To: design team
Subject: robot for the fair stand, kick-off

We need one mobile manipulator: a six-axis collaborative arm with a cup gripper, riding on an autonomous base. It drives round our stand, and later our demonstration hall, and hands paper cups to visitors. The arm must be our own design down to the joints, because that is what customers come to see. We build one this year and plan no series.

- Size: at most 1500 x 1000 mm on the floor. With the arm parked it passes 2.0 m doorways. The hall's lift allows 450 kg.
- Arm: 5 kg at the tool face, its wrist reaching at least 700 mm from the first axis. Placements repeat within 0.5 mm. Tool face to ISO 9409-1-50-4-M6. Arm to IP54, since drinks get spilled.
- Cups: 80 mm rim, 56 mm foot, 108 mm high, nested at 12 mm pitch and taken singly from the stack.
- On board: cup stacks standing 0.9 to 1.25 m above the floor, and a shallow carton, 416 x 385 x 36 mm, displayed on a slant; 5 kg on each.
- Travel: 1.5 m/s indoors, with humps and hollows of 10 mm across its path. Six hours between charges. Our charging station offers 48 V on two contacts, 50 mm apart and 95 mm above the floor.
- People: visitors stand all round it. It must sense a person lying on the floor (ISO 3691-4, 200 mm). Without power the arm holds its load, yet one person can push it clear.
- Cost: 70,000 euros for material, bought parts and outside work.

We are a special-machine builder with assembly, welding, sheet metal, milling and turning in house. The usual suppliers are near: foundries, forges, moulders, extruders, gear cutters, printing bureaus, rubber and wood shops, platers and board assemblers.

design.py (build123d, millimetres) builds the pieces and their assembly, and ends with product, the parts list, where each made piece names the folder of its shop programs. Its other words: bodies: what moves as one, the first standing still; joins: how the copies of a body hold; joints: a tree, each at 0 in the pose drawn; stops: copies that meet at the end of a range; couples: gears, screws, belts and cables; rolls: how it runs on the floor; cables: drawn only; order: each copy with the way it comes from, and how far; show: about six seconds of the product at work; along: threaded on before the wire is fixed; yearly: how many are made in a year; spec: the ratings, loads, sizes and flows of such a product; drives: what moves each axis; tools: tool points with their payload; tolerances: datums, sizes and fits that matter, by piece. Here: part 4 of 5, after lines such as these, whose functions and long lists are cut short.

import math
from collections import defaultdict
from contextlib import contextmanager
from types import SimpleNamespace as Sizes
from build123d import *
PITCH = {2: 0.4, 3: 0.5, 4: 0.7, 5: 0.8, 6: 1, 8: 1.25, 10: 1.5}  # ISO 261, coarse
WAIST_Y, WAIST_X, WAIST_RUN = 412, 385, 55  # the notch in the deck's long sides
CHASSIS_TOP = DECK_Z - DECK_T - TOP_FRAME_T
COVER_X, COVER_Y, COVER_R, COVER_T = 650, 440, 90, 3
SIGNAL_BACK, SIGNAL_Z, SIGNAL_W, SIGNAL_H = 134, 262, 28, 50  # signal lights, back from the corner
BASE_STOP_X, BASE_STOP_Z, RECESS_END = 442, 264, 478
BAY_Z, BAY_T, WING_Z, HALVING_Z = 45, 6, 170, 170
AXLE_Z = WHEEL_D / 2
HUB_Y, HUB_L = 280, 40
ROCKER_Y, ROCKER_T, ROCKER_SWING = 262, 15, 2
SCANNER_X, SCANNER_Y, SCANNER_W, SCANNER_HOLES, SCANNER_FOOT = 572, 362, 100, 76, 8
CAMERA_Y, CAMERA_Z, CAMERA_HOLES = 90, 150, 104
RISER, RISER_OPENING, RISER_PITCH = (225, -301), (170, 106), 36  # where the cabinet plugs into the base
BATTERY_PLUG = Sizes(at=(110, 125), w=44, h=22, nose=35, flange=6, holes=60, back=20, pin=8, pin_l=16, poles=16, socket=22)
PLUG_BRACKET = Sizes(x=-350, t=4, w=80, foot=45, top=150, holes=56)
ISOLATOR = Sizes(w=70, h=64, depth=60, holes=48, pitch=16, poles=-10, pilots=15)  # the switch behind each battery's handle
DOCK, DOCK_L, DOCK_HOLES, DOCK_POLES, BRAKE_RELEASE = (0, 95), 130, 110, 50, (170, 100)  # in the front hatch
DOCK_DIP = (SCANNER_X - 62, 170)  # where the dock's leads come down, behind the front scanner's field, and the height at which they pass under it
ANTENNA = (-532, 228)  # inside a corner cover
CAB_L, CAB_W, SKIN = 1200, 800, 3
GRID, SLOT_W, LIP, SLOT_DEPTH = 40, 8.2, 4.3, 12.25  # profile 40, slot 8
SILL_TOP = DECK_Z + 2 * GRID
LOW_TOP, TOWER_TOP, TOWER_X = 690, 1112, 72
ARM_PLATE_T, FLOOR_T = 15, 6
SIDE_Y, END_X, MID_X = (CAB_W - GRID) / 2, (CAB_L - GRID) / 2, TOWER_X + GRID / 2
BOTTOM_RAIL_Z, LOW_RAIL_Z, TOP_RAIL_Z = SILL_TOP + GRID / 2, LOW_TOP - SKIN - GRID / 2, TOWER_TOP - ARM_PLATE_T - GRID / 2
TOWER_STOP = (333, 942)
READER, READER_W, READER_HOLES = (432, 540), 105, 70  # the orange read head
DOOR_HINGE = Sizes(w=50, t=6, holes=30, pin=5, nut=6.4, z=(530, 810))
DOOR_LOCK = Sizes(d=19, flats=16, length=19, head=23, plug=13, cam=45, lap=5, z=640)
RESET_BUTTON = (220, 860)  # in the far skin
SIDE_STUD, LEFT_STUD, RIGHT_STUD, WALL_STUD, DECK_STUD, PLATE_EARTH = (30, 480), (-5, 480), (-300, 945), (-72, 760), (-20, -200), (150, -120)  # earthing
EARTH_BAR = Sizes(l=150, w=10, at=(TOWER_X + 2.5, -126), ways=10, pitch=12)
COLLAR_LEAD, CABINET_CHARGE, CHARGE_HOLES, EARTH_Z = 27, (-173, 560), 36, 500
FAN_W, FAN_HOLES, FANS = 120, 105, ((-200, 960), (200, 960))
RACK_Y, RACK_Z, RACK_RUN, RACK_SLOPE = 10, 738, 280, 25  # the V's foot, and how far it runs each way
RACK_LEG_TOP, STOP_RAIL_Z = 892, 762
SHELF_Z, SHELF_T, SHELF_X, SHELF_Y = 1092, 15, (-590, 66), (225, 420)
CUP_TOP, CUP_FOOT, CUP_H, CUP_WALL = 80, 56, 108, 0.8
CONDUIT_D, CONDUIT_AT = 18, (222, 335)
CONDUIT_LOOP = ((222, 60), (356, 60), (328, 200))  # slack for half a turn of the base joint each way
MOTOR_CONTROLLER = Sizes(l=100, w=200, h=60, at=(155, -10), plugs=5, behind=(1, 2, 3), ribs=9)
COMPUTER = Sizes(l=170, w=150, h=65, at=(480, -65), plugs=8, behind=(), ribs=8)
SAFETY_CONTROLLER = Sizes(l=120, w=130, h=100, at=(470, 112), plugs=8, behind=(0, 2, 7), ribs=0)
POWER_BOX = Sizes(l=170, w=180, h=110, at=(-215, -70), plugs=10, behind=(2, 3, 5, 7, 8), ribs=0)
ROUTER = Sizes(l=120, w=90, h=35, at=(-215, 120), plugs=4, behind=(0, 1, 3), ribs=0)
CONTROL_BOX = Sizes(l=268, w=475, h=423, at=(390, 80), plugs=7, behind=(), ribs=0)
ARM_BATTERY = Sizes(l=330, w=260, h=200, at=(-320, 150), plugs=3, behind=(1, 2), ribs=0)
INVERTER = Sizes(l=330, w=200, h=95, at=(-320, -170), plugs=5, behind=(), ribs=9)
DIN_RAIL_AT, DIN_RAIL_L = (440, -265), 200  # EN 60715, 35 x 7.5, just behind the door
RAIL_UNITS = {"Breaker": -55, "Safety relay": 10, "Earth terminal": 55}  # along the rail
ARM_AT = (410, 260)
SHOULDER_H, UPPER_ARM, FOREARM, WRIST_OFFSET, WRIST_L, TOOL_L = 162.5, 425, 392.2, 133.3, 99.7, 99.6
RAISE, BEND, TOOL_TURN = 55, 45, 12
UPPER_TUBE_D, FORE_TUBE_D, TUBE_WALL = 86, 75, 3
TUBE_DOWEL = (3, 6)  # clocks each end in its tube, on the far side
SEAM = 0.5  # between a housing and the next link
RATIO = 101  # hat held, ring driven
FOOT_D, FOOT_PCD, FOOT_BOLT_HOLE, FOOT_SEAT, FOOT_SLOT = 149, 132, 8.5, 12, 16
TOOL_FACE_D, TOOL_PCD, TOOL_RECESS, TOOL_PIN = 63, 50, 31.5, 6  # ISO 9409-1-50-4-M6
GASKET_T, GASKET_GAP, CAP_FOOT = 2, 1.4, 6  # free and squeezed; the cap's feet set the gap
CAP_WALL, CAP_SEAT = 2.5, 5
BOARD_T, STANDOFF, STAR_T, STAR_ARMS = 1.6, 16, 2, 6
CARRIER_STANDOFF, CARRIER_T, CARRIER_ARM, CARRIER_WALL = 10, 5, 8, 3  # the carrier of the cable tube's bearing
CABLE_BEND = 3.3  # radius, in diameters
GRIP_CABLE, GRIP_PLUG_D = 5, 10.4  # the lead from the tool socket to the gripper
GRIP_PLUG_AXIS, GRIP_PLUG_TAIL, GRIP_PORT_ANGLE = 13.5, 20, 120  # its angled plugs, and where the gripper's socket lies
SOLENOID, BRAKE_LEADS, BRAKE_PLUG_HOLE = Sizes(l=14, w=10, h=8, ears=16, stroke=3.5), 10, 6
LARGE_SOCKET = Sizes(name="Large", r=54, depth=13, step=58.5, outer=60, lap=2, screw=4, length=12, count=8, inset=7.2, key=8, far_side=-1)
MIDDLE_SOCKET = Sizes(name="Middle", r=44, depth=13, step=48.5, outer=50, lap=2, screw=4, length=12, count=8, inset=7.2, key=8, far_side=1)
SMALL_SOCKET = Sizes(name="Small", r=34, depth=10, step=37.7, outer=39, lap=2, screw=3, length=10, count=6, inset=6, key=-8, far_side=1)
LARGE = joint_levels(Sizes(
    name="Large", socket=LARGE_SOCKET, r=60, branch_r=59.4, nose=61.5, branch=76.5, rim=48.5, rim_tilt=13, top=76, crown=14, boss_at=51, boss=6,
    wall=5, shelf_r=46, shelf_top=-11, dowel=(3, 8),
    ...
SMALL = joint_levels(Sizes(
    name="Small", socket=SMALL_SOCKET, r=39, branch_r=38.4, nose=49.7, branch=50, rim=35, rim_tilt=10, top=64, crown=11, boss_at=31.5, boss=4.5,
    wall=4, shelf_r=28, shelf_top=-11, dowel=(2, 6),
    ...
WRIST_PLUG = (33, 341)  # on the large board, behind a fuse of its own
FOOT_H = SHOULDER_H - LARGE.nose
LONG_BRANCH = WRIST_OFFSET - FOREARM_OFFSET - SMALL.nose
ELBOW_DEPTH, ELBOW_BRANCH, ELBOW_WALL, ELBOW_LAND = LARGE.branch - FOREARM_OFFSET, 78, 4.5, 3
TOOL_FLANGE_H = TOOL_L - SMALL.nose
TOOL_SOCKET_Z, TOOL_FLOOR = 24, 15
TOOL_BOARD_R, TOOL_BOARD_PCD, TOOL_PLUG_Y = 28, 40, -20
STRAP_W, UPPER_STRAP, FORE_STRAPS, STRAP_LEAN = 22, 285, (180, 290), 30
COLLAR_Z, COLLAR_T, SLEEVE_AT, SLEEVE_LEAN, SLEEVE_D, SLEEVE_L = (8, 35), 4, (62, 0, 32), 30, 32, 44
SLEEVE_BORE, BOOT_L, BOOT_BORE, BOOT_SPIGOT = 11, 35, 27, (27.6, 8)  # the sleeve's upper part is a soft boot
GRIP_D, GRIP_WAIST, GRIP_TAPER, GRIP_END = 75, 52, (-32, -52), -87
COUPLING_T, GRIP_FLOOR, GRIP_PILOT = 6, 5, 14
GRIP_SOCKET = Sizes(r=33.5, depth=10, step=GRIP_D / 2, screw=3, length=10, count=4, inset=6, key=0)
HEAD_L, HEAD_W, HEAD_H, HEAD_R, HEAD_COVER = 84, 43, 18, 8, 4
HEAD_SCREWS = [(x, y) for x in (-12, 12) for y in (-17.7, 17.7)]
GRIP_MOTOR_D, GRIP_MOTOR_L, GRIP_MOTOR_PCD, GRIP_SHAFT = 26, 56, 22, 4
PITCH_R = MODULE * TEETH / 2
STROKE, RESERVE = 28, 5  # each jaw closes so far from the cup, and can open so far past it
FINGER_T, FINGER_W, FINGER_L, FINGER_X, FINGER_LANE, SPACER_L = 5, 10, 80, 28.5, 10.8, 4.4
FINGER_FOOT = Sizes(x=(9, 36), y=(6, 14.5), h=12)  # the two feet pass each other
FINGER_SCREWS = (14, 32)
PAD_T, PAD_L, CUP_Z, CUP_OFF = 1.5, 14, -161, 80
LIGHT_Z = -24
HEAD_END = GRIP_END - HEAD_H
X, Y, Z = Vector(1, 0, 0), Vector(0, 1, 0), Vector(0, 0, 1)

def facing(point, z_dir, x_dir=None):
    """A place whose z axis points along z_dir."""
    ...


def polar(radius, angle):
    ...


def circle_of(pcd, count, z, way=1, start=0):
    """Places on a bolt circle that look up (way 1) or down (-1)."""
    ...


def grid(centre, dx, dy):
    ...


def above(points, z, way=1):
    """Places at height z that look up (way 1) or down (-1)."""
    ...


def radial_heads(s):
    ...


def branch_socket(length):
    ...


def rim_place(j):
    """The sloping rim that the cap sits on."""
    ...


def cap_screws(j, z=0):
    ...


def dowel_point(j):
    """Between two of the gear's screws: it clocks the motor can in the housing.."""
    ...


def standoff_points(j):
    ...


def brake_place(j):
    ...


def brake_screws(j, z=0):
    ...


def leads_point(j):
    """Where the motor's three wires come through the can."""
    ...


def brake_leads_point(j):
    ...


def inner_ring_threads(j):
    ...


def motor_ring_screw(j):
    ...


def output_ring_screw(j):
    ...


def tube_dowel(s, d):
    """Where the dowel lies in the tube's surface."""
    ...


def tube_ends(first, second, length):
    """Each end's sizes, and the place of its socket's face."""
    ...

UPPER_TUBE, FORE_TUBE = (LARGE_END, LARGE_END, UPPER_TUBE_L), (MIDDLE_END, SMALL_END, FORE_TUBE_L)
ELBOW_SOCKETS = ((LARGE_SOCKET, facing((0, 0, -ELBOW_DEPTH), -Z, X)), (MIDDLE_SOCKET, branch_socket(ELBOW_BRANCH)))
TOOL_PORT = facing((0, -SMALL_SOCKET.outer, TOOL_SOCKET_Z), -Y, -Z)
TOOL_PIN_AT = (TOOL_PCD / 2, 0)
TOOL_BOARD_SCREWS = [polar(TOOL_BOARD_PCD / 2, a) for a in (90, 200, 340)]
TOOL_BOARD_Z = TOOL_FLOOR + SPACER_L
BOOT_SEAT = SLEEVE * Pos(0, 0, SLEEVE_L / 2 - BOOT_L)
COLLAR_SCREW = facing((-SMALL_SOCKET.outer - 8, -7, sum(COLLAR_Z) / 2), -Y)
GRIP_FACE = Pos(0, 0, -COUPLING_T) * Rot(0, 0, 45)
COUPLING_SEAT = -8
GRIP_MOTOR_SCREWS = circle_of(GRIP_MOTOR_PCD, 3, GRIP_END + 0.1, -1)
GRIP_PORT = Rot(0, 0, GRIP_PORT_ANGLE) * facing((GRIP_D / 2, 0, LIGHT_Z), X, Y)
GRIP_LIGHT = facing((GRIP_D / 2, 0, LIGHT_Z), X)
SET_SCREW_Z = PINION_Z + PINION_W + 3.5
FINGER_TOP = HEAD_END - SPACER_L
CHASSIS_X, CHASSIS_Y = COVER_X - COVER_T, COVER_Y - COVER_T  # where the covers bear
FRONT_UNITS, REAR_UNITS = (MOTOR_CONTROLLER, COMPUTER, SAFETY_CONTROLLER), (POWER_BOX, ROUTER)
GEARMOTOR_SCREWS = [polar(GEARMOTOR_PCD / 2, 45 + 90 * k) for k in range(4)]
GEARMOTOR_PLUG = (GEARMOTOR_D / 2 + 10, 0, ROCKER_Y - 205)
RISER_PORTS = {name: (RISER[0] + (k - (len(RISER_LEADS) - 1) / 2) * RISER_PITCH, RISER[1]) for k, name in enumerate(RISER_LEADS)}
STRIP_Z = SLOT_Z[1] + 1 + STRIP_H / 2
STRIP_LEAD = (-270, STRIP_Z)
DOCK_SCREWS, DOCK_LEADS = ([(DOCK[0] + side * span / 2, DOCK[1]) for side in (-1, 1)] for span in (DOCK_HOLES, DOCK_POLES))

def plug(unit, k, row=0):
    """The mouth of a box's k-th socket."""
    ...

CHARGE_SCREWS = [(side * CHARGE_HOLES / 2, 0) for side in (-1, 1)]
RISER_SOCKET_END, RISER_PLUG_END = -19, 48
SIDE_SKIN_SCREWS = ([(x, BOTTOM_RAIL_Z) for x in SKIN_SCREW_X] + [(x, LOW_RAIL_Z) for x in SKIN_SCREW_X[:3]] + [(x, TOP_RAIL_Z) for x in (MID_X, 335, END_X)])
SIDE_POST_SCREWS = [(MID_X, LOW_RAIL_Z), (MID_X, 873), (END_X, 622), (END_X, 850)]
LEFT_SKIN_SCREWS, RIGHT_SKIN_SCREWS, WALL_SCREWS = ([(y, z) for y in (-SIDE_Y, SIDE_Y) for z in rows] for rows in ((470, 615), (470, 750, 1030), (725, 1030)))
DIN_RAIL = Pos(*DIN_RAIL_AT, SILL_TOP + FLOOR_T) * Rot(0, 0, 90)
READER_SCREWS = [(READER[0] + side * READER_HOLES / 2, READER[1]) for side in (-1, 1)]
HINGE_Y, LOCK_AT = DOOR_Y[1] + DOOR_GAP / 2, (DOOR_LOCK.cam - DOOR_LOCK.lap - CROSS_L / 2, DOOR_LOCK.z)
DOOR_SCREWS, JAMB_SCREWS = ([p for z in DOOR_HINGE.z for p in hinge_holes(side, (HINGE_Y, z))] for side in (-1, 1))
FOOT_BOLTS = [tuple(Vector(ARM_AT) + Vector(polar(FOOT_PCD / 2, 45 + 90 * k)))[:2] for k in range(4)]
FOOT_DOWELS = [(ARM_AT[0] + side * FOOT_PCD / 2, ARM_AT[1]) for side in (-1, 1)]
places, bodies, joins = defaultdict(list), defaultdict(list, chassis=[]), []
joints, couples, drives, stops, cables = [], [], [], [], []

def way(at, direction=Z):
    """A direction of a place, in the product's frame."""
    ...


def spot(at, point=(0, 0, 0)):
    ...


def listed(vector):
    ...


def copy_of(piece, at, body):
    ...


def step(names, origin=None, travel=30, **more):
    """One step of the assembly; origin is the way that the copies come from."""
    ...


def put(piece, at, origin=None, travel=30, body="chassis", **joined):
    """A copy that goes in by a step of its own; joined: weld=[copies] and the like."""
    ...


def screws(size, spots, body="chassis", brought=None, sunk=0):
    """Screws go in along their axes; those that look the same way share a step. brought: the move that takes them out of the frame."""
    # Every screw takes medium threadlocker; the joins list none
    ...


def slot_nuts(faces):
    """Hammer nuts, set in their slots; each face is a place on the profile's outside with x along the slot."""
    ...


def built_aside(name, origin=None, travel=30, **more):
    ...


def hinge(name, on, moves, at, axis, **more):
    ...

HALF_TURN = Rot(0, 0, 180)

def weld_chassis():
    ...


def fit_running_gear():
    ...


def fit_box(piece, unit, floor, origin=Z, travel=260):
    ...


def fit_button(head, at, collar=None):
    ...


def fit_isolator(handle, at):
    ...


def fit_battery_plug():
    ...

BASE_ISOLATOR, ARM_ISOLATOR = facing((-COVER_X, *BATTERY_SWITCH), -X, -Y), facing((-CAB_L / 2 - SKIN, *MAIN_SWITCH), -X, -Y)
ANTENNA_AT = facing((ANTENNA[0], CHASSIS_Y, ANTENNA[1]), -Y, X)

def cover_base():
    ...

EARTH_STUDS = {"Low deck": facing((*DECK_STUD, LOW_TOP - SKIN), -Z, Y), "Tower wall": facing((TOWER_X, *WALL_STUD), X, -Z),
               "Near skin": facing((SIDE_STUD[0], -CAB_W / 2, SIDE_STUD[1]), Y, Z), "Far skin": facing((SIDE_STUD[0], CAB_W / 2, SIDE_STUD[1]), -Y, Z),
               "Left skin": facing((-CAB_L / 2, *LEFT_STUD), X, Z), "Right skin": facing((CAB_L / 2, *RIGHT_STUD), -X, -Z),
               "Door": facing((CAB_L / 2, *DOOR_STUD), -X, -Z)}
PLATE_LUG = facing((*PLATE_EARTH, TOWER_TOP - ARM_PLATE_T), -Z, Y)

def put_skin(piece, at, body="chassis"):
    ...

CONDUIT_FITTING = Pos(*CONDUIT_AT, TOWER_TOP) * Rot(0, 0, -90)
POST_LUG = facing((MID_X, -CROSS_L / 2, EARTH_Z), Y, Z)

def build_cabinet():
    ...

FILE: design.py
def place_door():
    """It goes in locked, with its cam hooked into the near post's slot."""
    post, lock = CAB_L / 2, facing((CAB_L / 2 + SKIN, *LOCK_AT), X, -Y)
    slot_nuts([facing((post, y, z), X, Z) for y, z in JAMB_SCREWS])
    with built_aside("door", path=[[0, DOOR_LOCK.lap + 0.3, 0], [40, 0, 0]]):
        put_skin("Door", facing((post, 0, 0), X, Y), "door")
        for p in DOOR_SCREWS:
            put("Hinge nut", facing((post, *p), -X), -X, 10, "door", press=["Door-1"])
        step(unit := [copy_of("Cam lock barrel", lock, "door"), copy_of("Cam lock plug", lock, "door lock")], X, 25)
        put("Cam lock nut", lock * Pos(0, 0, -SKIN - 3), -X, 25, "door")
        put("Cam lock cam", lock, -X, 10, "door lock")
    hinge("door lock", "door", "door lock", lock.position, -X, range=[0, 90], holds_by=unit)


def hang_door():
    face = CAB_L / 2 + SKIN
    for z in DOOR_HINGE.z:
        at = facing((face, HINGE_Y, z), X, Y)
        step(leaves := [copy_of("Door hinge leaf", at, "door"), copy_of("Post hinge leaf", at, "chassis")], X, 10)
    for points, body in ((DOOR_SCREWS, "door"), (JAMB_SCREWS, "chassis")):
        screws("ISO10642 M5x16", [facing((face + DOOR_HINGE.t - 0.2, *p), X) for p in points], body)
    hinge("door", "chassis", "door", spot(at, (0, 0, DOOR_HINGE.t)), Z, range=[0, 180], after={"door lock": 90}, holds_by="hand")
    stops.extend([{"joint": "door", "at": 0, "between": ["Door-1", "End post-1"]}, {"joint": "door", "at": 180, "between": leaves}])


def close_cabinet():
    for piece, side in (("Near skin", -1), ("Far skin", 1)):
        out, face = Y * side, side * CAB_W / 2
        faces = [facing((x, face, z), out, slot) for points, slot in ((SIDE_SKIN_SCREWS, X), (SIDE_POST_SCREWS, Z)) for x, z in points if (x, z) != (MID_X, LOW_RAIL_Z) or slot == Z]
        slot_nuts(faces)
        with built_aside(piece, out, 50):
            put_skin(piece, facing((0, face + SKIN * (side > 0), 0), -Y, X))
            fit_button("Lit stop button", facing((TOWER_STOP[0], face + side * SKIN, TOWER_STOP[1]), out, X), "Lit collar")
            if side < 0:
                put("Read head", facing((READER[0], face - SKIN, READER[1]), out, X), out, 10)
                screws("ISO7380 M4x8", [facing((x, face, z), Y) for x, z in READER_SCREWS])
            else:
                fit_button("Reset button", facing((RESET_BUTTON[0], face + SKIN, RESET_BUTTON[1]), out, X))
                put("Charging socket", socket := facing((CABINET_CHARGE[0], face, CABINET_CHARGE[1]), out, X), -out, 10)
                screws("ISO7380 M4x8", [socket * at for at in above(CHARGE_SCREWS, SKIN)])
        screws("ISO7380 M5x12", [at * Pos(0, 0, SKIN) for at in faces])
    for piece, side, points in (("Left skin", -1, LEFT_SKIN_SCREWS), ("Right skin", 1, RIGHT_SKIN_SCREWS)):
        out, face = X * side, side * CAB_L / 2
        slot_nuts(faces := [facing((face, y, z), out, Z) for y, z in points])
        if side > 0:
            place_door()
        with built_aside(piece, out, 70):
            put_skin(piece, facing((face - SKIN * (side < 0), 0, 0), X, Y))
            if side < 0:
                fit_isolator("Main switch", ARM_ISOLATOR)
            for fan in FANS if side > 0 else ():
                put("Fan", facing((face, *fan), out, Y), -out, 10)
                screws("ISO7380 M4x12", [facing((face + SKIN, y, z), out) for y, z in grid(fan, FAN_HOLES, FAN_HOLES)])
        screws("ISO7380 M5x12", [at * Pos(0, 0, SKIN) for at in faces])
    hang_door()


# the arm in its pose: each joint's frame has z toward its cap and x along its branch
UP_ARM = Vector(-polar(1, RAISE)[0], 0, polar(1, RAISE)[1])
ALONG_FOREARM = Vector(-polar(1, RAISE - BEND)[0], 0, polar(1, RAISE - BEND)[1])
FOOT = Pos(*ARM_AT, TOWER_TOP)
J1 = facing(spot(FOOT, (0, 0, SHOULDER_H)), Z, -Y)
J2 = facing(spot(J1, (LARGE.branch + LARGE.nose, 0, 0)), -Y, UP_ARM)
J3 = facing(spot(J2, (UPPER_ARM, 0, 0)), -Y, -UP_ARM)
ELBOW = facing(spot(J3, (0, 0, -LARGE.nose - ELBOW_DEPTH)), Y, ALONG_FOREARM)
J4 = facing(spot(ELBOW, (FOREARM, 0, 0)), Y, -ALONG_FOREARM)
J5 = facing(spot(J4, (0, 0, -SMALL.nose - LONG_BRANCH)), X, Y)
J6 = facing(spot(J5, (0, 0, -WRIST_L)), Z, X)
TOOL = facing(spot(J6, (0, 0, -TOOL_L)), Z, polar(1, 180 + TOOL_TURN))
GRIPPER = TOOL * Rot(0, 0, 90)
UPPER_TUBE_AT, FORE_TUBE_AT = J2 * branch_socket(LARGE.branch), ELBOW * branch_socket(ELBOW_BRANCH)


def build_joint(name, j, shell, at, socket, held, driven, turned_by):
    """One joint module. held: the body of its housing; driven: that of the socket which its output enters."""
    out, spinning, piece = socket * Pos(0, 0, j.nose), f"{name} rotor", lambda part: f"{j.name} {part}"
    front, back = way(at, -Z), way(at)
    put(shell, at, body=held)
    with built_aside(f"{name} motor", front, 95):
        motor_can = put(piece("motor can"), at, body=held)
        put(piece("can dowel"), at * Pos(*dowel_point(j), j.can0), back, 10, held, press=[motor_can])
        put(piece("bearing washer"), at, front, 55, held)
        step(stator := [copy_of(piece("stator stack"), at, held), copy_of(piece("stator windings"), at, held)], front, 45)
        with built_aside(spinning, front, 70):  # the bearings are pressed on by their inner rings, and slide into their seats
            shaft = put(piece("motor shaft"), at, body=spinning)
            magnets = put(piece("rotor"), at, back, 60, spinning, glue=[shaft])
            for z, origin in ((j.back0, back), (j.front_bearing, front)):
                step(rings := [copy_of(piece("bearing outer ring"), at * Pos(0, 0, z), held), copy_of(piece("bearing inner ring"), at * Pos(0, 0, z), spinning)], origin, 45)
                joins.append([rings[1], shaft, "press"])
        put(piece("shield"), at, front, 45, held, glue=rings[:1])
    joins.append([stator[0], motor_can, "glue"])
    gear = [copy_of(piece("gear outer ring"), at, held), copy_of(piece("flexspline"), at, held), copy_of(piece("wave generator"), at, spinning),
            copy_of(piece("gear inner ring"), out, driven), copy_of(piece("circular spline"), out, driven)]
    step(gear, front, 40)  # an anvil backs the shaft's rear end, so that the press's force passes no bearing
    joins.append([gear[2], shaft, "press"])
    screws(f"ISO4762 M{j.screw}x{j.gear_screw}", [at * p for p in circle_of(j.gear_pcd, j.gear_count, j.ring0, -1)], held)
    with built_aside(f"{name} output", front, 120):
        flange = put(piece("output flange"), out, body=driven)
        put(piece("shaft seal"), out, back, 10, driven, press=[flange])
        tube = put(piece("cable tube"), out, front, 125, driven, glue=[flange])
    screws(f"ISO4762 M{j.screw}x{j.out_screw}", [out * p for p in circle_of(j.out_pcd, j.out_count, j.web, -1)], driven)
    put(piece("brake washer"), at, back, 45, spinning)
    lining = put(piece("friction washer"), at * Pos(0, 0, j.clutch0), back, 45, spinning)
    brake_star = put(piece("brake star"), at * Pos(0, 0, j.star0), back, 45, clutch := f"{name} star")
    put(piece("friction washer"), at * Pos(0, 0, j.star0 + STAR_T), back, 45, spinning)
    put(piece("brake spacer"), at * Pos(0, 0, j.clutch1), back, 45, spinning)
    step([copy_of(piece("retaining ring"), at, spinning)], in_place="opened")
    step([copy_of("Brake solenoid", at * brake_place(j), held), copy_of("Brake pin", at * brake_place(j), pin := f"{name} brake")], back, 60)
    screws("ISO4762 M2x6", [at * p for p in brake_screws(j, 1)], held)
    with built_aside(f"{name} motor encoder ring", back, 45):
        put(piece("motor encoder ring"), at, body=spinning)
        put("Ring screw", at * motor_ring_screw(j), way(at, X), 8, spinning)
    step([copy_of("Standoff", at * Pos(*p, j.back1), held) for p in standoff_points(j)], back, 60)
    put(piece("joint board"), at * Pos(0, 0, j.board0), back, 45, held)
    step([copy_of("Carrier standoff", at * Pos(*p, j.board0 + BOARD_T), held) for p in standoff_points(j)], back, 40)
    with built_aside(f"{name} encoder ring", back, 40):
        put(piece("output encoder ring"), out, body=driven)
        put("Ring screw", out * output_ring_screw(j), way(out, X), 8, driven)
    with built_aside(f"{name} tube bearing", back, 30):
        carrier, seat = put(piece("bearing carrier"), at * Pos(0, 0, j.carrier0), body=held), Pos(0, 0, j.carrier1 - j.tube_bearing.bearing_w)
        step(rings := [copy_of(piece("tube bearing outer ring"), at * seat, held), copy_of(piece("tube bearing inner ring"), out * seat, driven)], back, 10)
        joins.append([rings[0], carrier, "glue"])
    screws("ISO4762 M3x10", [at * p for p in above(standoff_points(j), j.carrier1)], held)
    put(piece("gasket"), at * rim_place(j) * Pos(0, 0, (GASKET_GAP - GASKET_T) / 2), way(at * rim_place(j)), 20, held)
    put(piece("cap"), at, way(at * rim_place(j)), 30, held)
    screws("ISO4762 M3x12", [at * p for p in cap_screws(j, GASKET_GAP + CAP_SEAT)], held)
    inboard, outboard = (driven, held) if turned_by == "housing" else (held, driven)
    hinge(name, inboard, outboard, at.position, back, range=[-360 - POSE[name], 360 - POSE[name]])
    hinge(spinning, held, spinning, at.position, back)
    hinge(clutch, spinning, clutch, spot(at, (0, 0, j.star0)), back, holds_by=[lining, brake_star])
    joints.append({"name": pin, "type": "slide", "on": held, "moves": pin, "at": listed(spot(at * brake_place(j), (0, 0, SOLENOID.h / 2))), "axis": listed(way(at * brake_place(j), -X)),
                   "range": [0, SOLENOID.stroke], "holds_by": [latest("Brake solenoid"), latest("Brake pin")]})
    couples.append({"follows": spinning, "drive": name, "ratio": -RATIO if turned_by == "housing" else RATIO, "between": [gear[2], gear[4]], "unit": True})
    drives.append({"joint": name, "by": [stator[0], magnets], "rated": j.rated, "peak": j.peak, "speed": 180, "brake": True})


POSE = {"base": 0, "shoulder": -RAISE, "elbow": BEND, "wrist 1": BEND - RAISE - 90, "wrist 2": 90, "wrist 3": TOOL_TURN}  # from the controller's zero


def close_socket(s, at, body, owner):
    screws(f"ISO10642 M{s.screw}x{s.length}", [at * p for p in radial_heads(s)], body)
    step([name := copy_of(f"{s.name} band", at, body)], in_place="opened")
    joins.append([name, owner, "press"])  # held by its own stretch


def latest(piece):
    return f"{piece}-{len(places[piece])}"


def fit_tube(piece, at, body, first, second, length):
    with built_aside(f"bonded {piece.lower()}", way(at), 20):
        tube = put(piece, at, body=body)
        for (s, d), end in tube_ends(first, second, length):
            put(f"{s.name} tube end", at * end, way(at * end, -Z), 30, body, glue=[tube])
            dowel = at * end * tube_dowel(s, d)
            put("Tube dowel", dowel * Pos(0, 0, -TUBE_DOWEL[1]), way(dowel), 10, body, press=[tube])
    return tube


def build_arm():
    step(dowels := [copy_of("Foot dowel", Pos(*p, TOWER_TOP - 12), "chassis") for p in FOOT_DOWELS], Z, 20)
    joins.extend([dowel, "Arm plate-1", "press"] for dowel in dowels)
    last = put("Foot", FOOT, Z, 20)
    screws("ISO4762 M8x25", above(FOOT_BOLTS, TOWER_TOP + FOOT_SEAT))
    for name, at, socket, held, driven in (("base", J1, FOOT * Pos(0, 0, FOOT_H), "shoulder", "chassis"), ("shoulder", J2, J1 * branch_socket(LARGE.branch), "upper arm", "shoulder")):
        with built_aside(f"{name} joint", way(at), 25):
            build_joint(name, LARGE, "Large housing", at, socket, held, driven, "housing")
        close_socket(LARGE_SOCKET, socket, driven, last)
        last = latest("Large housing")
    upper_tube = fit_tube("Upper arm tube", UPPER_TUBE_AT, "upper arm", *UPPER_TUBE)
    close_socket(LARGE_SOCKET, UPPER_TUBE_AT, "upper arm", last)
    with built_aside("elbow joint", UP_ARM, 20):
        build_joint("elbow", LARGE, "Large housing", J3, ELBOW * ELBOW_SOCKETS[0][1], "upper arm", "forearm", "output")
    close_socket(LARGE_SOCKET, J3 * branch_socket(LARGE.branch), "upper arm", latest("Large housing"))
    last = put("Elbow", ELBOW, Y, 25, "forearm")
    close_socket(LARGE_SOCKET, ELBOW * ELBOW_SOCKETS[0][1], "forearm", last)
    fore_tube = fit_tube("Forearm tube", FORE_TUBE_AT, "forearm", *FORE_TUBE)
    close_socket(MIDDLE_SOCKET, FORE_TUBE_AT, "forearm", last)
    wrists = (("wrist 1", "Small housing", J4, SMALL.branch, "forearm"), ("wrist 2", "Long small housing", J5, LONG_BRANCH, "first wrist"), ("wrist 3", "Small housing", J6, SMALL.branch, "second wrist"))
    sockets = [at * branch_socket(branch) for _, _, at, branch, _ in wrists] + [TOOL * Pos(0, 0, TOOL_FLANGE_H)]
    with built_aside("wrist", ALONG_FOREARM, 20):
        for k, (name, shell, at, _, held) in enumerate(wrists):
            with built_aside(f"{name} joint", way(at, -X), 20):
                build_joint(name, SMALL, shell, at, sockets[k + 1], held, ("first wrist", "second wrist", "tool")[k], "output")
            if k:
                close_socket(SMALL_SOCKET, sockets[k], held, latest(shell))
        with built_aside("tool flange", -Z, 20):
            flange = put("Tool flange", TOOL, body="tool")
            step([copy_of("Spacer", TOOL * Pos(*p, TOOL_FLOOR), "tool") for p in TOOL_BOARD_SCREWS], Z, 40)
            put("Tool board", TOOL * Pos(0, 0, TOOL_BOARD_Z), Z, 40, "tool")
            screws("ISO4762 M3x12", [TOOL * p for p in above(TOOL_BOARD_SCREWS, TOOL_BOARD_Z + BOARD_T)], "tool")
        close_socket(SMALL_SOCKET, sockets[3], "tool", flange)
        with built_aside("cable collar", -Z, 65):
            collar = put("Cable collar", TOOL, body="tool", clamp=[flange])
            put("Cable boot", TOOL * BOOT_SEAT, way(TOOL * BOOT_SEAT), 20, "tool", press=[collar])
        put("Nut", TOOL * COLLAR_SCREW * facing((0, 0, -14), -Z), way(TOOL, Y), 10, "tool")
        screws("ISO4762 M4x20", [TOOL * COLLAR_SCREW], "tool")
        put("Tool socket", TOOL * TOOL_PORT, way(TOOL * TOOL_PORT), 20, "tool")
        build_gripper()
    close_socket(SMALL_SOCKET, sockets[0], "forearm", "Small housing-1")
    for piece, at, body, tube in (("Upper arm strap", UPPER_STRAP_AT, "upper arm", upper_tube), *[("Forearm strap", at, "forearm", fore_tube) for at in FORE_STRAPS_AT]):
        step([name := copy_of(piece, at, body)], in_place="wound")
        joins.append([name, tube, "tie"])  # closed by hook and loop


UPPER_STRAP_AT = facing(spot(J2, (UPPER_STRAP, 0, 0)), UP_ARM, Y)
FORE_STRAPS_AT = [facing(spot(ELBOW, (s, 0, 0)), ALONG_FOREARM, Y.cross(ALONG_FOREARM)) * Rot(0, 0, -STRAP_LEAN) for s in FORE_STRAPS]
PAD = facing((FINGER_X + FINGER_T, 0, FINGER_TOP - FINGER_L + PAD_L / 2), X, Z)

def build_gripper():
    put("Tool dowel", TOOL * Pos(*TOOL_PIN_AT, -6), -Z, 15, "tool", press=["Tool flange-1"])
    put("Gripper coupling", TOOL, -Z, 15, "tool")
    screws("ISO4762 M6x16", [TOOL * p for p in circle_of(TOOL_PCD, 4, COUPLING_SEAT, -1, 45)], "tool")
    at = GRIPPER
    with built_aside("gripper", -Z, 20):
        put("Gripper body", at, body="tool")
        put("Status light", at * GRIP_LIGHT, way(at * GRIP_LIGHT), 12, "tool")
        put("Gripper socket", at * GRIP_PORT, way(at * GRIP_PORT), 12, "tool")
        step(motor := [copy_of("Gripper motor", at, "tool"), copy_of("Gripper motor shaft", at, "pinion")], Z, 100)
        screws("ISO10642 M3x10", [at * p for p in GRIP_MOTOR_SCREWS], "tool")
        pinion = put("Pinion", at, -Z, 20, "pinion")
        put("Set screw", at * facing((5.5, 0, SET_SCREW_Z), X), way(at, X), 8, "pinion")
        put("Gripper head", at, -Z, 25, "tool")
        racks = [put("Rack", at * turn, -Z, 15, jaw) for jaw, turn in JAWS]
        cover_plate = put("Gripper cover", at, -Z, 10, "tool")
        screws("ISO4762 M3x30", [at * p for p in above(HEAD_SCREWS, HEAD_END - HEAD_COVER, -1)], "tool")
        for jaw, turn in JAWS:
            step(spacers := [copy_of("Spacer", at * turn * Pos(x, FINGER_LANE, FINGER_TOP), jaw) for x in FINGER_SCREWS], -Z, 10)
            finger = put("Finger", at * turn, -Z, 10, jaw)
            screws("ISO4762 M3x25", [at * turn * p for p in above([(x, FINGER_LANE) for x in FINGER_SCREWS], FINGER_TOP - FINGER_FOOT.h, -1)], jaw)
            put("Finger pad", at * turn * PAD, way(at * turn, X), 10, jaw, glue=[finger])
            joints.append({"name": jaw, "type": "slide", "on": "tool", "moves": jaw, "at": listed(spot(at * turn, (0, PITCH_R, HEAD_END))), "axis": listed(way(at * turn, X)),
                           **({"range": [-STROKE, RESERVE], "after": {"cup": CUP_OFF}} if jaw == "jaw" else {})})  # only the empty hand opens to its stop
            stops.extend({"joint": jaw, "at": end, "between": [spacer, cover_plate]} for end, spacer in zip((-STROKE, RESERVE), spacers) if jaw == "jaw")
    screws("ISO10642 M3x10", [at * GRIP_FACE * p for p in radial_heads(GRIP_SOCKET)], "tool")
    for port in (at * GRIP_PORT, TOOL * TOOL_PORT):
        put("Gripper plug", port, way(port), 12, "tool")
    hinge("pinion", "tool", "pinion", at.position, Z)
    per_degree = -math.radians(PITCH_R)
    couples.append({"follows": "pinion", "drive": "jaw", "ratio": 1 / per_degree, "between": [pinion, racks[0]]})
    couples.append({"follows": "second jaw", "drive": "pinion", "ratio": per_degree, "between": [racks[1], pinion]})
    drives.append({"joint": "jaw", "by": motor, "rated": 150, "peak": 180, "speed": 50, "brake": True})  # both jaws together


JAWS = (("jaw", Location()), ("second jaw", HALF_TURN))


def set_out(shelf):
    cup = put("Cup", GRIPPER * Pos(0, 0, CUP_Z - CUP_H), -Z, 60, "cup")
    # The cup has no guide: the pads hold it by friction, and it stays where it is set down while the hand lifts
    joints.append({"name": "cup", "type": "slide", "on": "tool", "moves": "cup", "at": listed(spot(GRIPPER, (0, 0, CUP_Z))), "axis": listed(-Z), "range": [0, CUP_OFF],
                   "comes_out": True, "holds_by": ["Finger pad-1", cup]})
    on_shelf = SHELF_Z + SHELF_T
    for piece, x, y in (("Cup", -300, 320), ("Tall cup stack", -218, 325), ("Cup stack", -135, 325), ("Dish", -22, 300)):
        put(piece, Pos(x, y, on_shelf), Z, 20, rests=[shelf])
    put("Plant", Pos(-300, 320, on_shelf), Z, CUP_H, rests=["Cup-2"])
    mats = [put("Mat", Pos(x, y, TOWER_TOP), Z, 20, rests=["Arm plate-1"]) for x, y in ((385, -235), (400, 20))]
    put("Cup stack", Pos(385, -235, TOWER_TOP + 5), Z, 20, rests=mats[:1])
    floor = Pos(0, RACK_Y, RACK_Z) * Rot(RACK_SLOPE, 0, 0)
    stop = (floor.inverse() * Pos(0, RACK_Y + GRID / 2, STOP_RAIL_Z + GRID / 2)).position.Y
    put("Carton", floor * Pos(0, stop, GRID / 2), way(floor), 40, rests=["Bearer-1", "Bearer-2"])


weld_chassis()
fit_battery_plug()
WHEELS = fit_running_gear()
for box_piece, box_unit in zip(("Motor controller", "Computer", "Safety controller", "Power box", "Router"), FRONT_UNITS + REAR_UNITS):
    fit_box(box_piece, box_unit, BAY_Z)
cover_base()
SHELF = build_cabinet()
build_arm()
close_cabinet()
set_out(SHELF)


# ================================================================ cables
def on(body, at, *points):
    return [(body, spot(at, p)) for p in points]


def lead(d, *corners, finish="black rubber"):
    """A cable from corner to corner, bent at CABLE_BEND diameters; a corner is a point of the chassis, or (body, point)."""
    corners = [c if isinstance(c[0], str) else ("chassis", Vector(c)) for c in map(tuple, corners)]
    ways = [(b[1] - a[1]).normalized() for a, b in zip(corners, corners[1:])]
    path = [(*corners[0], ways[0])]
    for (body, corner), before, after in zip(corners[1:], ways, ways[1:]):
        turn, radius = math.radians(before.get_angle(after)) / 2, CABLE_BEND * d
        reach, bulge = radius * math.tan(turn), radius / math.cos(turn) - radius
        arc = [(corner - before * reach, before), (corner + (after - before).normalized() * bulge, (before + after).normalized()), (corner + after * reach, after)] if turn > 0.01 else [(corner, after)]
        path += [(body, *p) for p in arc]
    path.append((*corners[-1], ways[-1]))
    kept = [p for p, last in zip(path, [None, *path]) if not last or (p[1] - last[1]).length > 0.2]
    cables.append({"d": d, "finish": finish, "through": [[body, listed(p), listed(heading)] for body, p, heading in kept]})


def rise(mouth, z, *via):
    """Up out of a socket to height z, and on at that height."""
    return [mouth, (mouth.X, mouth.Y, z), *[(*p, z) for p in via]]


def span(d, first, second, z, *via, **more):
    lead(d, *rise(first, z, *via), *rise(second, z)[::-1], **more)


def board_plugs(j):
    """Where the bus cables plug in: the one from the joint's bore, and the one from its branch."""
    arch = 2 * CABLE_BEND * j.cable
    return polar(arch, j.axial_plug), polar(max(arch, 0.8 * j.board_r - 8), j.side_plug)


def motor_plug(j):
    return 0, j.disc_r + 6


def through_bore(j, at, held, driven, start=None):
    """From the board, over an arch and down the cable tube."""
    (x, y), top = start or board_plugs(j)[0], j.arch
    return on(held, at, (x, y, j.board0 + BOARD_T), (x, y, top), (0, 0, top)) + on(driven, at, (0, 0, j.web))


def through_branch(j, at, held):
    """From the board, over an arch, down past the motor and out along the branch."""
    (x, y), top = board_plugs(j)[1], j.arch
    return on(held, at, (x, y, j.board0 + BOARD_T), (x, y, top), (j.drop_at, 0, top), (j.drop_at, 0, 0))


def wire_arm():
    modules = ((LARGE, J1, "shoulder", "chassis"), (LARGE, J2, "upper arm", "shoulder"), (LARGE, J3, "upper arm", "forearm"),
               (SMALL, J4, "forearm", "first wrist"), (SMALL, J5, "first wrist", "second wrist"), (SMALL, J6, "second wrist", "tool"))
    bores, branches = [through_bore(*m) for m in modules], [through_branch(*m[:3]) for m in modules]
    lead(LARGE.cable, *rise(plug(CONTROL_BOX, 6), 960, ARM_AT), *bores[0][::-1], finish="grey rubber")
    lead(LARGE.cable, *branches[0], *bores[1][::-1], finish="grey rubber")
    lead(LARGE.cable, *branches[1], *branches[2][::-1], finish="grey rubber")
    lead(SMALL.cable, *through_bore(*modules[2], polar(*WRIST_PLUG)), *on("forearm", ELBOW, (0, 0, 0)), *branches[3][::-1], finish="grey rubber")
    for k in (3, 4):
        lead(SMALL.cable, *bores[k], *branches[k + 1][::-1], finish="grey rubber")
    face = TOOL_BOARD_Z + BOARD_T
    lead(SMALL.cable, *bores[5], *on("tool", TOOL, (0, 0, face)), finish="grey rubber")
    lead(SMALL.cable, *on("tool", TOOL, (0, TOOL_PLUG_Y, face + SMALL.cable / 2)), *on("tool", TOOL * TOOL_PORT, (0, 0, -9)), finish="grey rubber")
    for j, at, held, _ in modules:
        face, top, (px, py) = j.board0 + BOARD_T, j.carrier1 + 3.5, motor_plug(j)
        for k, colour in enumerate(("red", "yellow", "blue")):
            x, y, _ = Vector(leads_point(j)) + Vector(polar(0.6 * j.wire, 15 + 120 * k))
            end, z = (px + (1 - k) * 2 * j.wire, py), top + abs(1 - k) * j.wire
            lead(j.wire, *on(held, at, (x, y, j.stack0 + j.stack + j.winding), (x, y, z), (*end, z), (*end, face)), finish=f"{colour} rubber")
        start, end = brake_leads_point(j), polar(*j.brake_plug)
        lead(1.6, *on(held, at, (*start, j.back1 + SOLENOID.h), (*start, face + 9), (*end, face + 9), (*end, face)), finish="blue rubber")


def dress_arm():
    """The conduit lies in a loop on the tower's top, runs up the outside of the arm and ends on the forearm; it is there for tools that need a hose.
    The gripper's lead joins two sockets that turn together, so nothing outside the arm crosses a wrist joint."""
    upper, fore = UPPER_TUBE_D / 2 + 5 + CONDUIT_D / 2, FORE_TUBE_D / 2 + 5 + CONDUIT_D / 2
    fitting = CONDUIT_FITTING * Pos(0, 0, 19)
    lead(CONDUIT_D, spot(fitting, (20, 0, 0)), *on("chassis", Pos(0, 0, fitting.position.Z), *CONDUIT_LOOP), *on("upper arm", UPPER_STRAP_AT, (upper, 0, -140), (upper, 0, 60)),
         *on("upper arm", Location(), (88, 196, 1470)), *on("forearm", Location(), (18, 145, 1582)), *on("forearm", FORE_STRAPS_AT[0], (fore, 0, -86)),
         *on("forearm", FORE_STRAPS_AT[1], (fore, 0, 45)))
    tail = lambda port, *runs: on("tool", port, *[(run, 0, GRIP_PLUG_AXIS) for run in runs])
    lead(GRIP_CABLE, *tail(TOOL * TOOL_PORT, GRIP_PLUG_TAIL, TOOL_SOCKET_Z - LIGHT_Z), *tail(GRIPPER * GRIP_PORT, GRIP_PLUG_TAIL + 11, GRIP_PLUG_TAIL))
    lead(3.5, *on("tool", GRIPPER * GRIP_PORT, (0, 0, -6), (0, 0, -GRIP_D / 2 + GRIP_MOTOR_D / 2)))
    for side, colour in ((-1.5, "red"), (1.5, "black")):
        lead(1.2, *on("tool", GRIPPER, (GRIP_D / 2 - 7, side, LIGHT_Z), (GRIP_MOTOR_D / 2, side, LIGHT_Z)), finish=f"{colour} rubber")


RISER_CABLES = {"enable": (5, "black"), "charge": (7, "red"), "network": (5, "green"), "loop": (6, "yellow")}


def pole(isolator, k, back=0):
    """So far behind one of an isolator's power terminals; they lie in the order minus in, plus in, plus out, minus out."""
    return spot(isolator, ((k - 1.5) * ISOLATOR.pitch, ISOLATOR.poles, -SKIN - ISOLATOR.depth - back))


def pilot(k, back=0):
    """So far behind one of the main switch's two pilot contacts."""
    return pole(ARM_ISOLATOR, 2 + k, back) + Z * (ISOLATOR.pilots - ISOLATOR.poles)


def wire_base():
    for k, (feed, out, colour) in enumerate(((9, 1, "red"), (4, 2, "black"))):
        end = pole(BASE_ISOLATOR, 1 - k)
        tail = Vector(PLUG_BRACKET.x + BATTERY_PLUG.back, end.Y, BATTERY_PLUG.at[1])
        lead(8, tail, *rise(tail + X * 30, end.Z), end, finish=f"{colour} rubber")
        lead(8, *rise(mouth := plug(POWER_BOX, feed), end.Z, (-400, mouth.Y)), pole(BASE_ISOLATOR, 2 + k, 40), pole(BASE_ISOLATOR, 2 + k), finish=f"{colour} rubber")
        span(8, plug(POWER_BOX, out), plug(MOTOR_CONTROLLER, k), 215, finish=f"{colour} rubber")
    span(6, plug(POWER_BOX, 0), plug(COMPUTER, 2), 244, (330, -102))
    span(7, plug(POWER_BOX, 6), plug(SAFETY_CONTROLLER, 0), 244, finish="yellow rubber")
    span(5, plug(COMPUTER, 7), plug(ROUTER, 0), 232, (300, 30), (-100, 30), finish="green rubber")
    span(5, plug(COMPUTER, 5), plug(MOTOR_CONTROLLER, 3), 185, finish="purple rubber")
    span(4, plug(POWER_BOX, 8, 1), plug(ROUTER, 0, 1), 195)
    span(5, plug(SAFETY_CONTROLLER, 2, 1), plug(ROUTER, 2), 200, (400, 100), (-60, 100), finish="green rubber")
    span(5, plug(MOTOR_CONTROLLER, 3, 1), plug(SAFETY_CONTROLLER, 0, 1), 225, finish="yellow rubber")
    for side, mouth, lane in ((1, plug(ROUTER, 3), ()), (-1, plug(ROUTER, 1, 1), ((-330, 70), (-484, 70)))):
        x, y = side * (SCANNER_X - SCANNER_W / 2), side * (SCANNER_Y + 10)
        lead(5, *rise(mouth, 224, *lane, (side * 484, side * 150), (side * 484, y), (x, y)), finish="green rubber")
    lead(3, *rise(mouth := plug(ROUTER, 3, 1), ANTENNA[1] + 8, (-502, mouth.Y), (-502, 395), (ANTENNA[0] + 10, 410)), spot(ANTENNA_AT, (10, 0, 4)))
    (y, z), back = BRAKE_RELEASE, COVER_X - 44
    span(5, plug(POWER_BOX, 2, 1), plug(MOTOR_CONTROLLER, 2, 1), 224, finish="red rubber")
    lead(5, *rise(plug(MOTOR_CONTROLLER, 1, 1), 196, (330, 25), (565, 25), (565, y - 8)), (565, y - 8, z), (back, y - 8, z))
    lead(5, *rise(plug(SAFETY_CONTROLLER, 7, 1), 180, (510, 190), (565, y + 8)), (565, y + 8, z), (back, y + 8, z), finish="yellow rubber")
    for name, mouth, z, via in (("enable", plug(POWER_BOX, 7), 233, ((120, -60),)), ("charge", plug(POWER_BOX, 7, 1), 253, ((-100, -50), (150, -50))),
                                ("network", plug(ROUTER, 1), 252, ()), ("loop", plug(SAFETY_CONTROLLER, 4), 215, ())):
        (x, y), (d, colour) = RISER_PORTS[name], RISER_CABLES[name]
        lead(d, *rise(mouth, z, *(via or [(x, mouth.Y)]), (x, -170), (x, y)), (x, y, CHASSIS_TOP + RISER_SOCKET_END), finish=f"{colour} rubber")
    for (y, z), socket, colour in zip(DOCK_LEADS, (3, 5), ("red", "black")):
        (x, under), lane = DOCK_DIP, y / 2
        lead(8, *rise(plug(POWER_BOX, socket, 1), 262, (330, lane), (x, lane)), (x, lane, under), (605, lane, under), (605, y, z), (COVER_X, y, z), finish=f"{colour} rubber")
    for name, side, socket in (("left", 1, 4), ("right", -1, 2)):
        axle, (x, _, y) = facing((0, 0, AXLE_Z), Y * side, X), GEARMOTOR_PLUG
        lead(10, *rise(plug(MOTOR_CONTROLLER, socket), 170, (x + 36, side * y)), *on(f"{name} rocker", axle, (x + 36, 0, y), GEARMOTOR_PLUG), finish="orange rubber")
    for side, socket in ((-1, 3), (1, 6)):
        lead(4, *rise(mouth := plug(COMPUTER, socket), CAMERA_Z, (578, mouth.Y), (603, side * CAMERA_Y), (CHASSIS_X - 25, side * CAMERA_Y)))
    # Out through the webs to the corners, above the plane that the scanners sweep.
    for side, socket, lane in ((1, 7, ()), (-1, 1, ((400, 100), (-470, 100)))):
        x, y = side * (SCANNER_X - SCANNER_W / 2), side * (SCANNER_Y - 20)
        lead(6, *rise(plug(SAFETY_CONTROLLER, socket), 272, *lane, (side * 470, side * 185), (side * 470, y), (x, y)), finish="yellow rubber")
    for sx, sy, socket, lane in ((1, 1, 6, ()), (1, -1, 2, ()), (-1, 1, 5, ((400, 142), (-330, 142))), (-1, -1, 3, ((400, 120), (-330, 120)))):
        x, mouth = sx * BASE_STOP_X, plug(SAFETY_CONTROLLER, socket)
        z = BASE_STOP_Z - 5 * (sx > 0 > sy)
        lead(5, *rise(mouth, z, *lane, (x, lane[-1][1] if lane else mouth.Y), (x, sy * (WAIST_Y - 44))), finish="yellow rubber")
    for sx, unit, sockets, strip in ((1, COMPUTER, (0, 4), 1), (-1, POWER_BOX, (3, 8), 5)):
        for sy, socket in zip((-1, 1), sockets):
            x, mouth, end = sx * (COVER_X - SIGNAL_BACK), plug(unit, socket), sy * (COVER_Y - SIGNAL_BACK - 20)
            lead(3, *rise(mouth, SIGNAL_Z - 10, (sx * 492, mouth.Y), (sx * 492, sy * 240)), (x, sy * 300, SIGNAL_Z - 2), (x, sy * COVER_Y, SIGNAL_Z - 2))
            lead(3, (x, sy * COVER_Y, SIGNAL_Z + 2), (x, end, SIGNAL_Z + 2), (sx * COVER_X, end, SIGNAL_Z + 2))
        x, mouth = -sx * STRIP_LEAD[0], plug(unit, strip)
        lead(3, *rise(mouth, STRIP_Z, (x, mouth.Y), (x, -sx * WAIST_Y)))


def terminal(unit_y, x, y=0):
    """A screw terminal of a unit on the top-hat rail."""
    return spot(DIN_RAIL, (x, unit_y + y, 50))


def wire_cabinet():
    def to_control_box(socket, x, z):
        mouth = plug(CONTROL_BOX, socket)
        return [(x, mouth.Y, z), *rise(mouth, 880, (x, mouth.Y))[::-1]]

    def from_riser(name, z, *corners):
        d, colour = RISER_CABLES[name]
        lead(d, *rise(Vector(*RISER_PORTS[name], CHASSIS_TOP + RISER_PLUG_END), z), *corners, finish=f"{colour} rubber")

    breaker, relay, earth = RAIL_UNITS.values()
    for k, colour in enumerate(("red", "black")):
        drop, out = pole(ARM_ISOLATOR, 1 - k, 70 - 20 * k), pole(ARM_ISOLATOR, 2 + k, 110)
        lead(8, *rise(plug(ARM_BATTERY, k), 650, (drop.X, drop.Y)), drop, pole(ARM_ISOLATOR, 1 - k), finish=f"{colour} rubber")
        lead(8, *rise(plug(INVERTER, 4 - k), out.Z), out, pole(ARM_ISOLATOR, 2 + k), finish=f"{colour} rubber")
    x, z = CABINET_CHARGE
    for row, (dx, colour) in enumerate(((4.5, "red"), (-4.5, "black"))):
        lead(8, *rise(plug(ARM_BATTERY, 2, row), 648, (x + dx, 305)), (x + dx, 305, z), (x + dx, CAB_W / 2 + SKIN - 30, z), finish=f"{colour} rubber")
    from_riser("charge", 640, *rise(mouth := plug(ARM_BATTERY, 1, 1), 640, (mouth.X, 200), (170, 200), (170, -240))[::-1])
    from_riser("enable", z := pilot(1).Z, (-400, RISER[1], z), pilot(1, 40), pilot(1))
    from_riser("loop", 555, *rise(terminal(relay, -33, 14), 555)[::-1])
    from_riser("network", 700, *to_control_box(4, 230, 700))
    lead(5, *rise(plug(INVERTER, 1), pilot(0).Z), pilot(0))
    span(8, plug(INVERTER, 2), terminal(breaker, -33), 570, (-60, -335), (450, -335), finish="grey rubber")
    lead(8, *rise(terminal(breaker, 33), 570, (455, -200), (205, -200)), *to_control_box(2, 205, 570), finish="grey rubber")
    span(4, plug(INVERTER, 0), mouth := terminal(earth, -33), 535, (-100, DIN_RAIL_AT[1]), (mouth.X, DIN_RAIL_AT[1]), finish="#9ac21e rubber")
    lead(6, *rise(mouth := terminal(relay, 33, 14), 530, (185, mouth.Y)), *to_control_box(3, 185, 530), finish="yellow rubber")
    x, z = RESET_BUTTON
    lead(5, *rise(mouth := terminal(relay, 33), 555, (135, mouth.Y), (135, 315)), (135, 315, z), (x, 315, z), (x, CAB_W / 2 + SKIN - 44, z), finish="blue rubber")
    for side in (-1, 1):
        (x, z), mouth, skin = TOWER_STOP, terminal(relay, side * 33, -14), CAB_W / 2 + SKIN
        up = [*rise(mouth, 600, (120, mouth.Y), (120, 300)), (120, 300, z)] if side > 0 else rise(mouth, z)
        lead(5, *up, (x, side * 300, z), (x, side * (skin - 44), z), finish="yellow rubber")
        lead(2, (x, side * skin, z - COLLAR_LEAD), (x, side * (skin - 31), z - COLLAR_LEAD), (x, side * (skin - 31), z - 17))
    for (fan_y, fan_z), socket in zip(FANS, (1, 5)):
        mouth = plug(CONTROL_BOX, socket)
        lead(3, *rise(mouth, 885, (545, fan_y)), (545, fan_y, fan_z), (CAB_L / 2 - 25, fan_y, fan_z))
    lead(5, *rise(plug(CONTROL_BOX, 0), 880, (READER[0], -375)), (READER[0], -375, READER[1]), (READER[0], -CAB_W / 2 - SKIN, READER[1]))


def wire_earth():
    """A star of leads from the earth bar."""
    b, green = EARTH_BAR, {"finish": "#9ac21e rubber"}
    ways = [Vector(b.at[0], b.at[1] + (k - (b.ways - 1) / 2) * b.pitch, SILL_TOP + FLOOR_T + b.w + 3) for k in range(b.ways)]
    barrel = lambda at, out=0: spot(at, (18 + out, 0, 2.5))
    span(4, ways[0], barrel(POST_LUG), 545, **green)
    span(4, ways[1], terminal(RAIL_UNITS["Earth terminal"], 33), 490, **green)
    for k, skin, z, via in ((2, "Near skin", 525, ((SIDE_STUD[0], -190),)), (6, "Left skin", 526, ((-20, LEFT_STUD[0]),)), (7, "Far skin", 518, ((SIDE_STUD[0], -60),))):
        span(4, ways[k], barrel(EARTH_STUDS[skin]), z, *via, **green)
    for k, at, z in ((4, EARTH_STUDS["Low deck"], 630), (5, PLATE_LUG, 470)):
        corner = barrel(at, 30)
        lead(4, *rise(ways[k], z, (corner.X, corner.Y)), corner, barrel(at), **green)
    corner = barrel(at := EARTH_STUDS["Right skin"], 30)
    lead(4, *rise(ways[3], 450, (155, ways[3].Y)), (155, ways[3].Y, corner.Z), corner, barrel(at), **green)
    loop = barrel(at := EARTH_STUDS["Door"], 90)  # hangs slack beside the hinges, for the door's whole swing
    lead(4, *rise(ways[8], 620, (105, -50), (105, 345), (548, 345)), (548, 345, loop.Z), ("door", loop), ("door", barrel(at)), **green)
    lead(4, ways[9], barrel(EARTH_STUDS["Tower wall"]), **green)


wire_arm()
dress_arm()
wire_base()
wire_cabinet()
wire_earth()

# ================================================================ the pieces
def made(material, finish, *names, **more):
    return {name: {"folder": name.lower().replace(" ", "_"), "material": material, "finish": finish, **more} for name in names}


def bought(name, material, finish, grams, **more):
    return {"bought": name, "material": material, "finish": finish, "grams": grams, **more}


def threads(spots, d, depth, male=False, pitch=None):
    return [{"male": male, "d": d, "pitch": pitch or PITCH[d], "from": listed(at.position), "to": listed(spot(at, (0, 0, -depth)))} for at in spots]


def joint_pieces(j, grams):
    size = j.name
    gear = f"strain wave reducer, high torque hat unit {j.gear} with crossed roller bearing, {RATIO - 1} to 1, hollow"
    motor = f"frameless torque motor {2 * j.stator_r} x {j.stack}, bore {2 * j.rotor_r}, {j.torque} N m, 48 V, 3100 rpm"
    bearing, tube_bearing = (f"thin section ball bearing {2 * b.bearing_r:g} x {2 * b.bearing_outer:g} x {b.bearing_w}, sealed" for b in (j, j.tube_bearing))
    spring = lambda w: f"wave spring washer {w.inner} x {w.outer} x {w.t}, {w.newtons} N at {w.high} high"
    coiled = lambda w: f"crest-to-crest {spring(w)}, {w.turns} turns of {w.waves} waves, free height {w.free}"
    encoder = lambda r: f"magnetic encoder disc on a steel hub, bore {2 * r}, vernier tracks of 32 and 31 pole pairs, poles {j.pole} wide"
    return {
        **made("aluminium 6061-T6", "aluminium", f"{size} motor can", f"{size} shield", f"{size} output flange", f"{size} cable tube", f"{size} bearing carrier"),
        **made("steel C45", "bright steel", f"{size} motor shaft", f"{size} brake spacer"),
        **made("phosphor bronze", "bronze", f"{size} friction washer"),
        **made("steel C45", "blackened steel", f"{size} brake star"),
        **made("FR4", "green", f"{size} joint board"),
        **made("foam", "black rubber", f"{size} gasket"),
        **made("PA12", "#7aa5c4 paint", f"{size} cap"),
        f"{size} gear outer ring": bought(gear, "bearing steel", "grey steel", grams[0]),
        f"{size} gear inner ring": bought(gear, "bearing steel", "bright steel", grams[1], threads=threads(inner_ring_threads(j), j.screw, 10)),
        f"{size} circular spline": bought(gear, "cast iron", "grey steel", grams[2]),
        f"{size} flexspline": bought(gear, "alloy steel", "bright steel", grams[3]),
        f"{size} wave generator": bought(gear, "bearing steel", "bright steel", grams[4]),
        f"{size} stator stack": bought(motor, "laminated silicon steel", "steel", grams[5]),
        f"{size} stator windings": bought(motor, "copper, potted", "copper", grams[6]),
        f"{size} rotor": bought(motor, "steel ring with neodymium magnets", "nickel", grams[7]),
        f"{size} bearing outer ring": bought(bearing, "bearing steel", "ground steel", grams[8]),
        f"{size} bearing inner ring": bought(bearing, "bearing steel", "ground steel", grams[9]),
        f"{size} tube bearing outer ring": bought(tube_bearing, "bearing steel", "ground steel", grams[15]),
        f"{size} tube bearing inner ring": bought(tube_bearing, "bearing steel", "ground steel", grams[16]),
        f"{size} shaft seal": bought(f"shaft seal {2 * j.seal_lip:g} x {2 * j.seal_r:g} x {j.seal_w}", "rubber NBR", "black rubber", 2),
        f"{size} brake washer": bought(coiled(j.clutch), "spring steel", "blackened steel", grams[12], flexible=True),
        f"{size} bearing washer": bought(spring(j.preload), "spring steel", "blackened steel", grams[13], flexible=True),
        f"{size} retaining ring": bought(f"retaining ring DIN 471 {2 * j.end_r} x {j.clip.t}", "spring steel", "blackened steel", grams[14], flexible=True),
        f"{size} can dowel": {"bought": "ISO2338 {}x{}".format(*j.dowel)},
        f"{size} motor encoder ring": bought(encoder(j.end_r), "steel with bonded ferrite", "black", grams[10], threads=threads([motor_ring_screw(j)], 2, 5.2)),
        f"{size} output encoder ring": bought(encoder(j.tube_r), "steel with bonded ferrite", "black", grams[11], threads=threads([output_ring_screw(j)], 2, 5.6)),
    }


DARK, WHITE, ANODISED = "#2b3033 paint", "#e6e7e3 paint", "anodised aluminium"
CASTOR = "swivel castor, top plate 85 x 100, 125 x 37 polyurethane, 200 kg"
GEARMOTOR = "servo gearmotor 48 V 600 W with planetary gearbox 15 to 1, encoder and spring brake"
TYRE = "tyre 200 x 50 x 170, polyurethane on a steel band, 800 kg"
GRIP_MOTOR = "servo gearmotor 26 mm, 24 V 15 W, planetary gearbox 1.2 N m, with driver, encoder and brake"
BRAKE = "pull solenoid 48 V 2 W with sprung locking pin"
PLUNGER = "index plunger M10 x 1, pin 5, with rest position"
HINGE = "surface hinge 50 x 50, die-cast, with stainless pin, for four countersunk M5"
CAM_LOCK = f"cam lock {DOOR_LOCK.d} x {DOOR_LOCK.length}, cam {DOOR_LOCK.cam}, with key"
BUTTON_THREAD = threads([Pos(0, 0, -1)], 22, 15, True, 1.5)
PIECES = {
    **made("mild steel S235", "#3a3d40 paint", "Far web", "Near web", "Bulkhead", "Front bay floor", "Rear bay floor", "Load post", "Castor shelf", "Rocker", "Rocker hub", "Rocker shelf",
           "Far tray guide", "Near tray guide"),
    **made("aluminium 5052-H32", "aluminium", "Battery tray"),
    **made("steel C45", "blackened steel", "Cross shaft", "Wheel hub"),
    **made("mild steel S235", "zinc steel", "End washer", "Rocker stop", "Plug bracket"),
    **made("aluminium 6061-T6", "black paint", "Top frame"),
    **made("aluminium 6061-T6", "aluminium", "Riser panel"),
    **made("aluminium 5052-H32", "#b4b5b0 paint", "Deck"),
    **made("aluminium 5052-H32", DARK, "Side hatch", "Front hatch", "Rear hatch", "Upper side cover", "Upper end cover", "Upper rear cover"),
    **made("PA12", DARK, "Left bumper", "Right bumper", "Left corner cover", "Right corner cover"),
    **made("aluminium 6063-T6", ANODISED, "Near sill", "Far sill", "Cross sill", "Middle sill", "Bottom rail", "Short post", "Middle post", "End post", "Near low rail", "Far low rail",
           "Near top rail", "Far top rail", "Deck rail", "Arm rail", "Rack leg", "Shelf post", "Slope rail", "Left carton rail", "Right carton rail", "Bearer", "Stop rail"),
    **made("aluminium 5052-H32", WHITE, "Near skin", "Far skin", "Left skin", "Right skin", "Door", "Tower wall", "Low deck"),
    **made("aluminium 6061-T6", ANODISED, "Floor plate", "Arm plate", "Vee gusset", "Knee gusset", "Foot", "Tool flange",
           "Upper arm tube", "Forearm tube", "Large tube end", "Middle tube end", "Small tube end"),
    **made("plywood", "maple", "Shelf"),
    **made("aluminium A356", "#6b6d6e paint", "Large housing", "Small housing", "Long small housing", "Elbow"),
    **joint_pieces(LARGE, (400, 370, 180, 110, 140, 208, 110, 134, 16, 10, 23, 31, 7.7, 1.4, 2.7, 3.4, 2.3)),
    **joint_pieces(SMALL, (150, 130, 42, 34, 32, 75, 45, 38, 5, 3, 14, 19, 2.2, 0.4, 0.8, 1.8, 1.3)),
    **made("FR4", "green", "Tool board"),
    **made("PA12", "black plastic", "Cable collar"),
    **made("aluminium 6061-T6", "#1d1e21 anodised", "Gripper coupling", "Gripper body", "Gripper head", "Gripper cover"),
    **made("steel C45", "blackened steel", "Pinion", "Rack"),
    **made("aluminium 6061-T6", ANODISED, "Finger"),
    **made("rubber NBR", "black rubber", "Finger pad"),
    **{f"{s.name} band": bought(f"flat sealing band {2 * s.step:g} x {s.depth + SEAM + s.lap:g}", "rubber EPDM", "black rubber", round(s.step / 6))
       for s in (LARGE_SOCKET, MIDDLE_SOCKET, SMALL_SOCKET)},
    "Brake solenoid": bought(BRAKE, "zinc steel", "zinc steel", 7),
    "Brake pin": bought(BRAKE, "bearing steel", "steel", 0.65),
    **{name: bought(f"hexagon standoff M3 x {length}, male and female", "brass", "brass", grams, threads=threads([Location()], 3, 6, True) + threads([Pos(0, 0, length)], 3, 7))
       for name, length, grams in (("Standoff", STANDOFF, 3), ("Carrier standoff", CARRIER_STANDOFF, 2))},
    "Tool socket": bought("M8 circular socket, 8 pins, 24 V 1.5 A", "brass", "nickel", 6, threads=threads([Location()], 8, 9, True, 1) + threads([Pos(0, 0, 8)], 8, 6, True, 1)),
    "Cable boot": bought(f"soft rubber sleeve {BOOT_BORE} x {SLEEVE_D} x {BOOT_L}, 40 Shore A", "rubber EPDM", "black rubber", 9),
    "Upper arm strap": bought("hook-and-loop strap with conduit ring, 86 mm", "fabric", "black", 18),
    "Forearm strap": bought("hook-and-loop strap with gripping conduit ring, 75 mm", "fabric", "black", 16),
    "Conduit elbow": bought("conduit elbow fitting M20", "PA6", "black plastic", 35, threads=threads([Location()], 20, 12, True, 1.5)),
    "Gripper motor": bought(GRIP_MOTOR, "steel", "steel", 190, threads=threads(circle_of(GRIP_MOTOR_PCD, 3, GRIP_END + GRIP_FLOOR, -1), 3, 6.5)),
    "Gripper motor shaft": bought(GRIP_MOTOR, "steel", "bright steel", 3),
    "Status light": bought("LED indicator M10 x 1, blue, 24 V 20 mA", "PC", "#2a2cff plastic", 3, threads=threads([Location()], 10, 7, True, 1)),

    "Gripper socket": bought("M8 panel connector, 8 pins, 24 V 1.5 A", "brass", "nickel", 4, threads=threads([Location(), Pos(0, 0, 8)], 8, 6, True, 1)),
    "Gripper plug": bought("M8 cable plug, angled, moulded, 8 pins, 24 V 1.5 A", "TPU", "black plastic", 4, threads=threads([Pos(0, 0, 8)], 8, 6, pitch=1)),
    "Spacer": bought("spacer sleeve 3.2 x 5 x 4.4", "brass", "brass", 0.5),
    "Set screw": {"bought": "ISO4026 M3x4"},
    "Ring screw": {"bought": "ISO4026 M2x6"},
    "Nut": {"bought": "ISO4032 M4"},
    "Foot dowel": {"bought": "ISO2338 8x20"},
    "Tool dowel": {"bought": "ISO2338 6x12"},
    "Tube dowel": {"bought": "ISO2338 {}x{}".format(*TUBE_DOWEL)},
    "Slot nut": bought("hammer nut with sprung balls for profile 40, slot 8, M5, steel", "mild steel", "zinc steel", 5.1, threads=threads([Pos(0, 0, 2.2)], 5, 7.2)),
    "Castor plate": bought(CASTOR, "zinc steel", "zinc steel", 304),
    "Castor fork": bought(CASTOR, "zinc steel", "zinc steel", 430),
    "Castor wheel": bought(CASTOR, "TPU", "grey", 358),
    "Wheel gearmotor": bought(GEARMOTOR, "aluminium", "black paint", 6500, threads=threads(above(GEARMOTOR_SCREWS, ROCKER_Y), 8, 16)),
    "Wheel gearmotor shaft": bought(GEARMOTOR, "alloy steel", "bright steel", 570, threads=threads([Pos(0, 0, HUB_Y + HUB_L - 1)], 8, 19)),
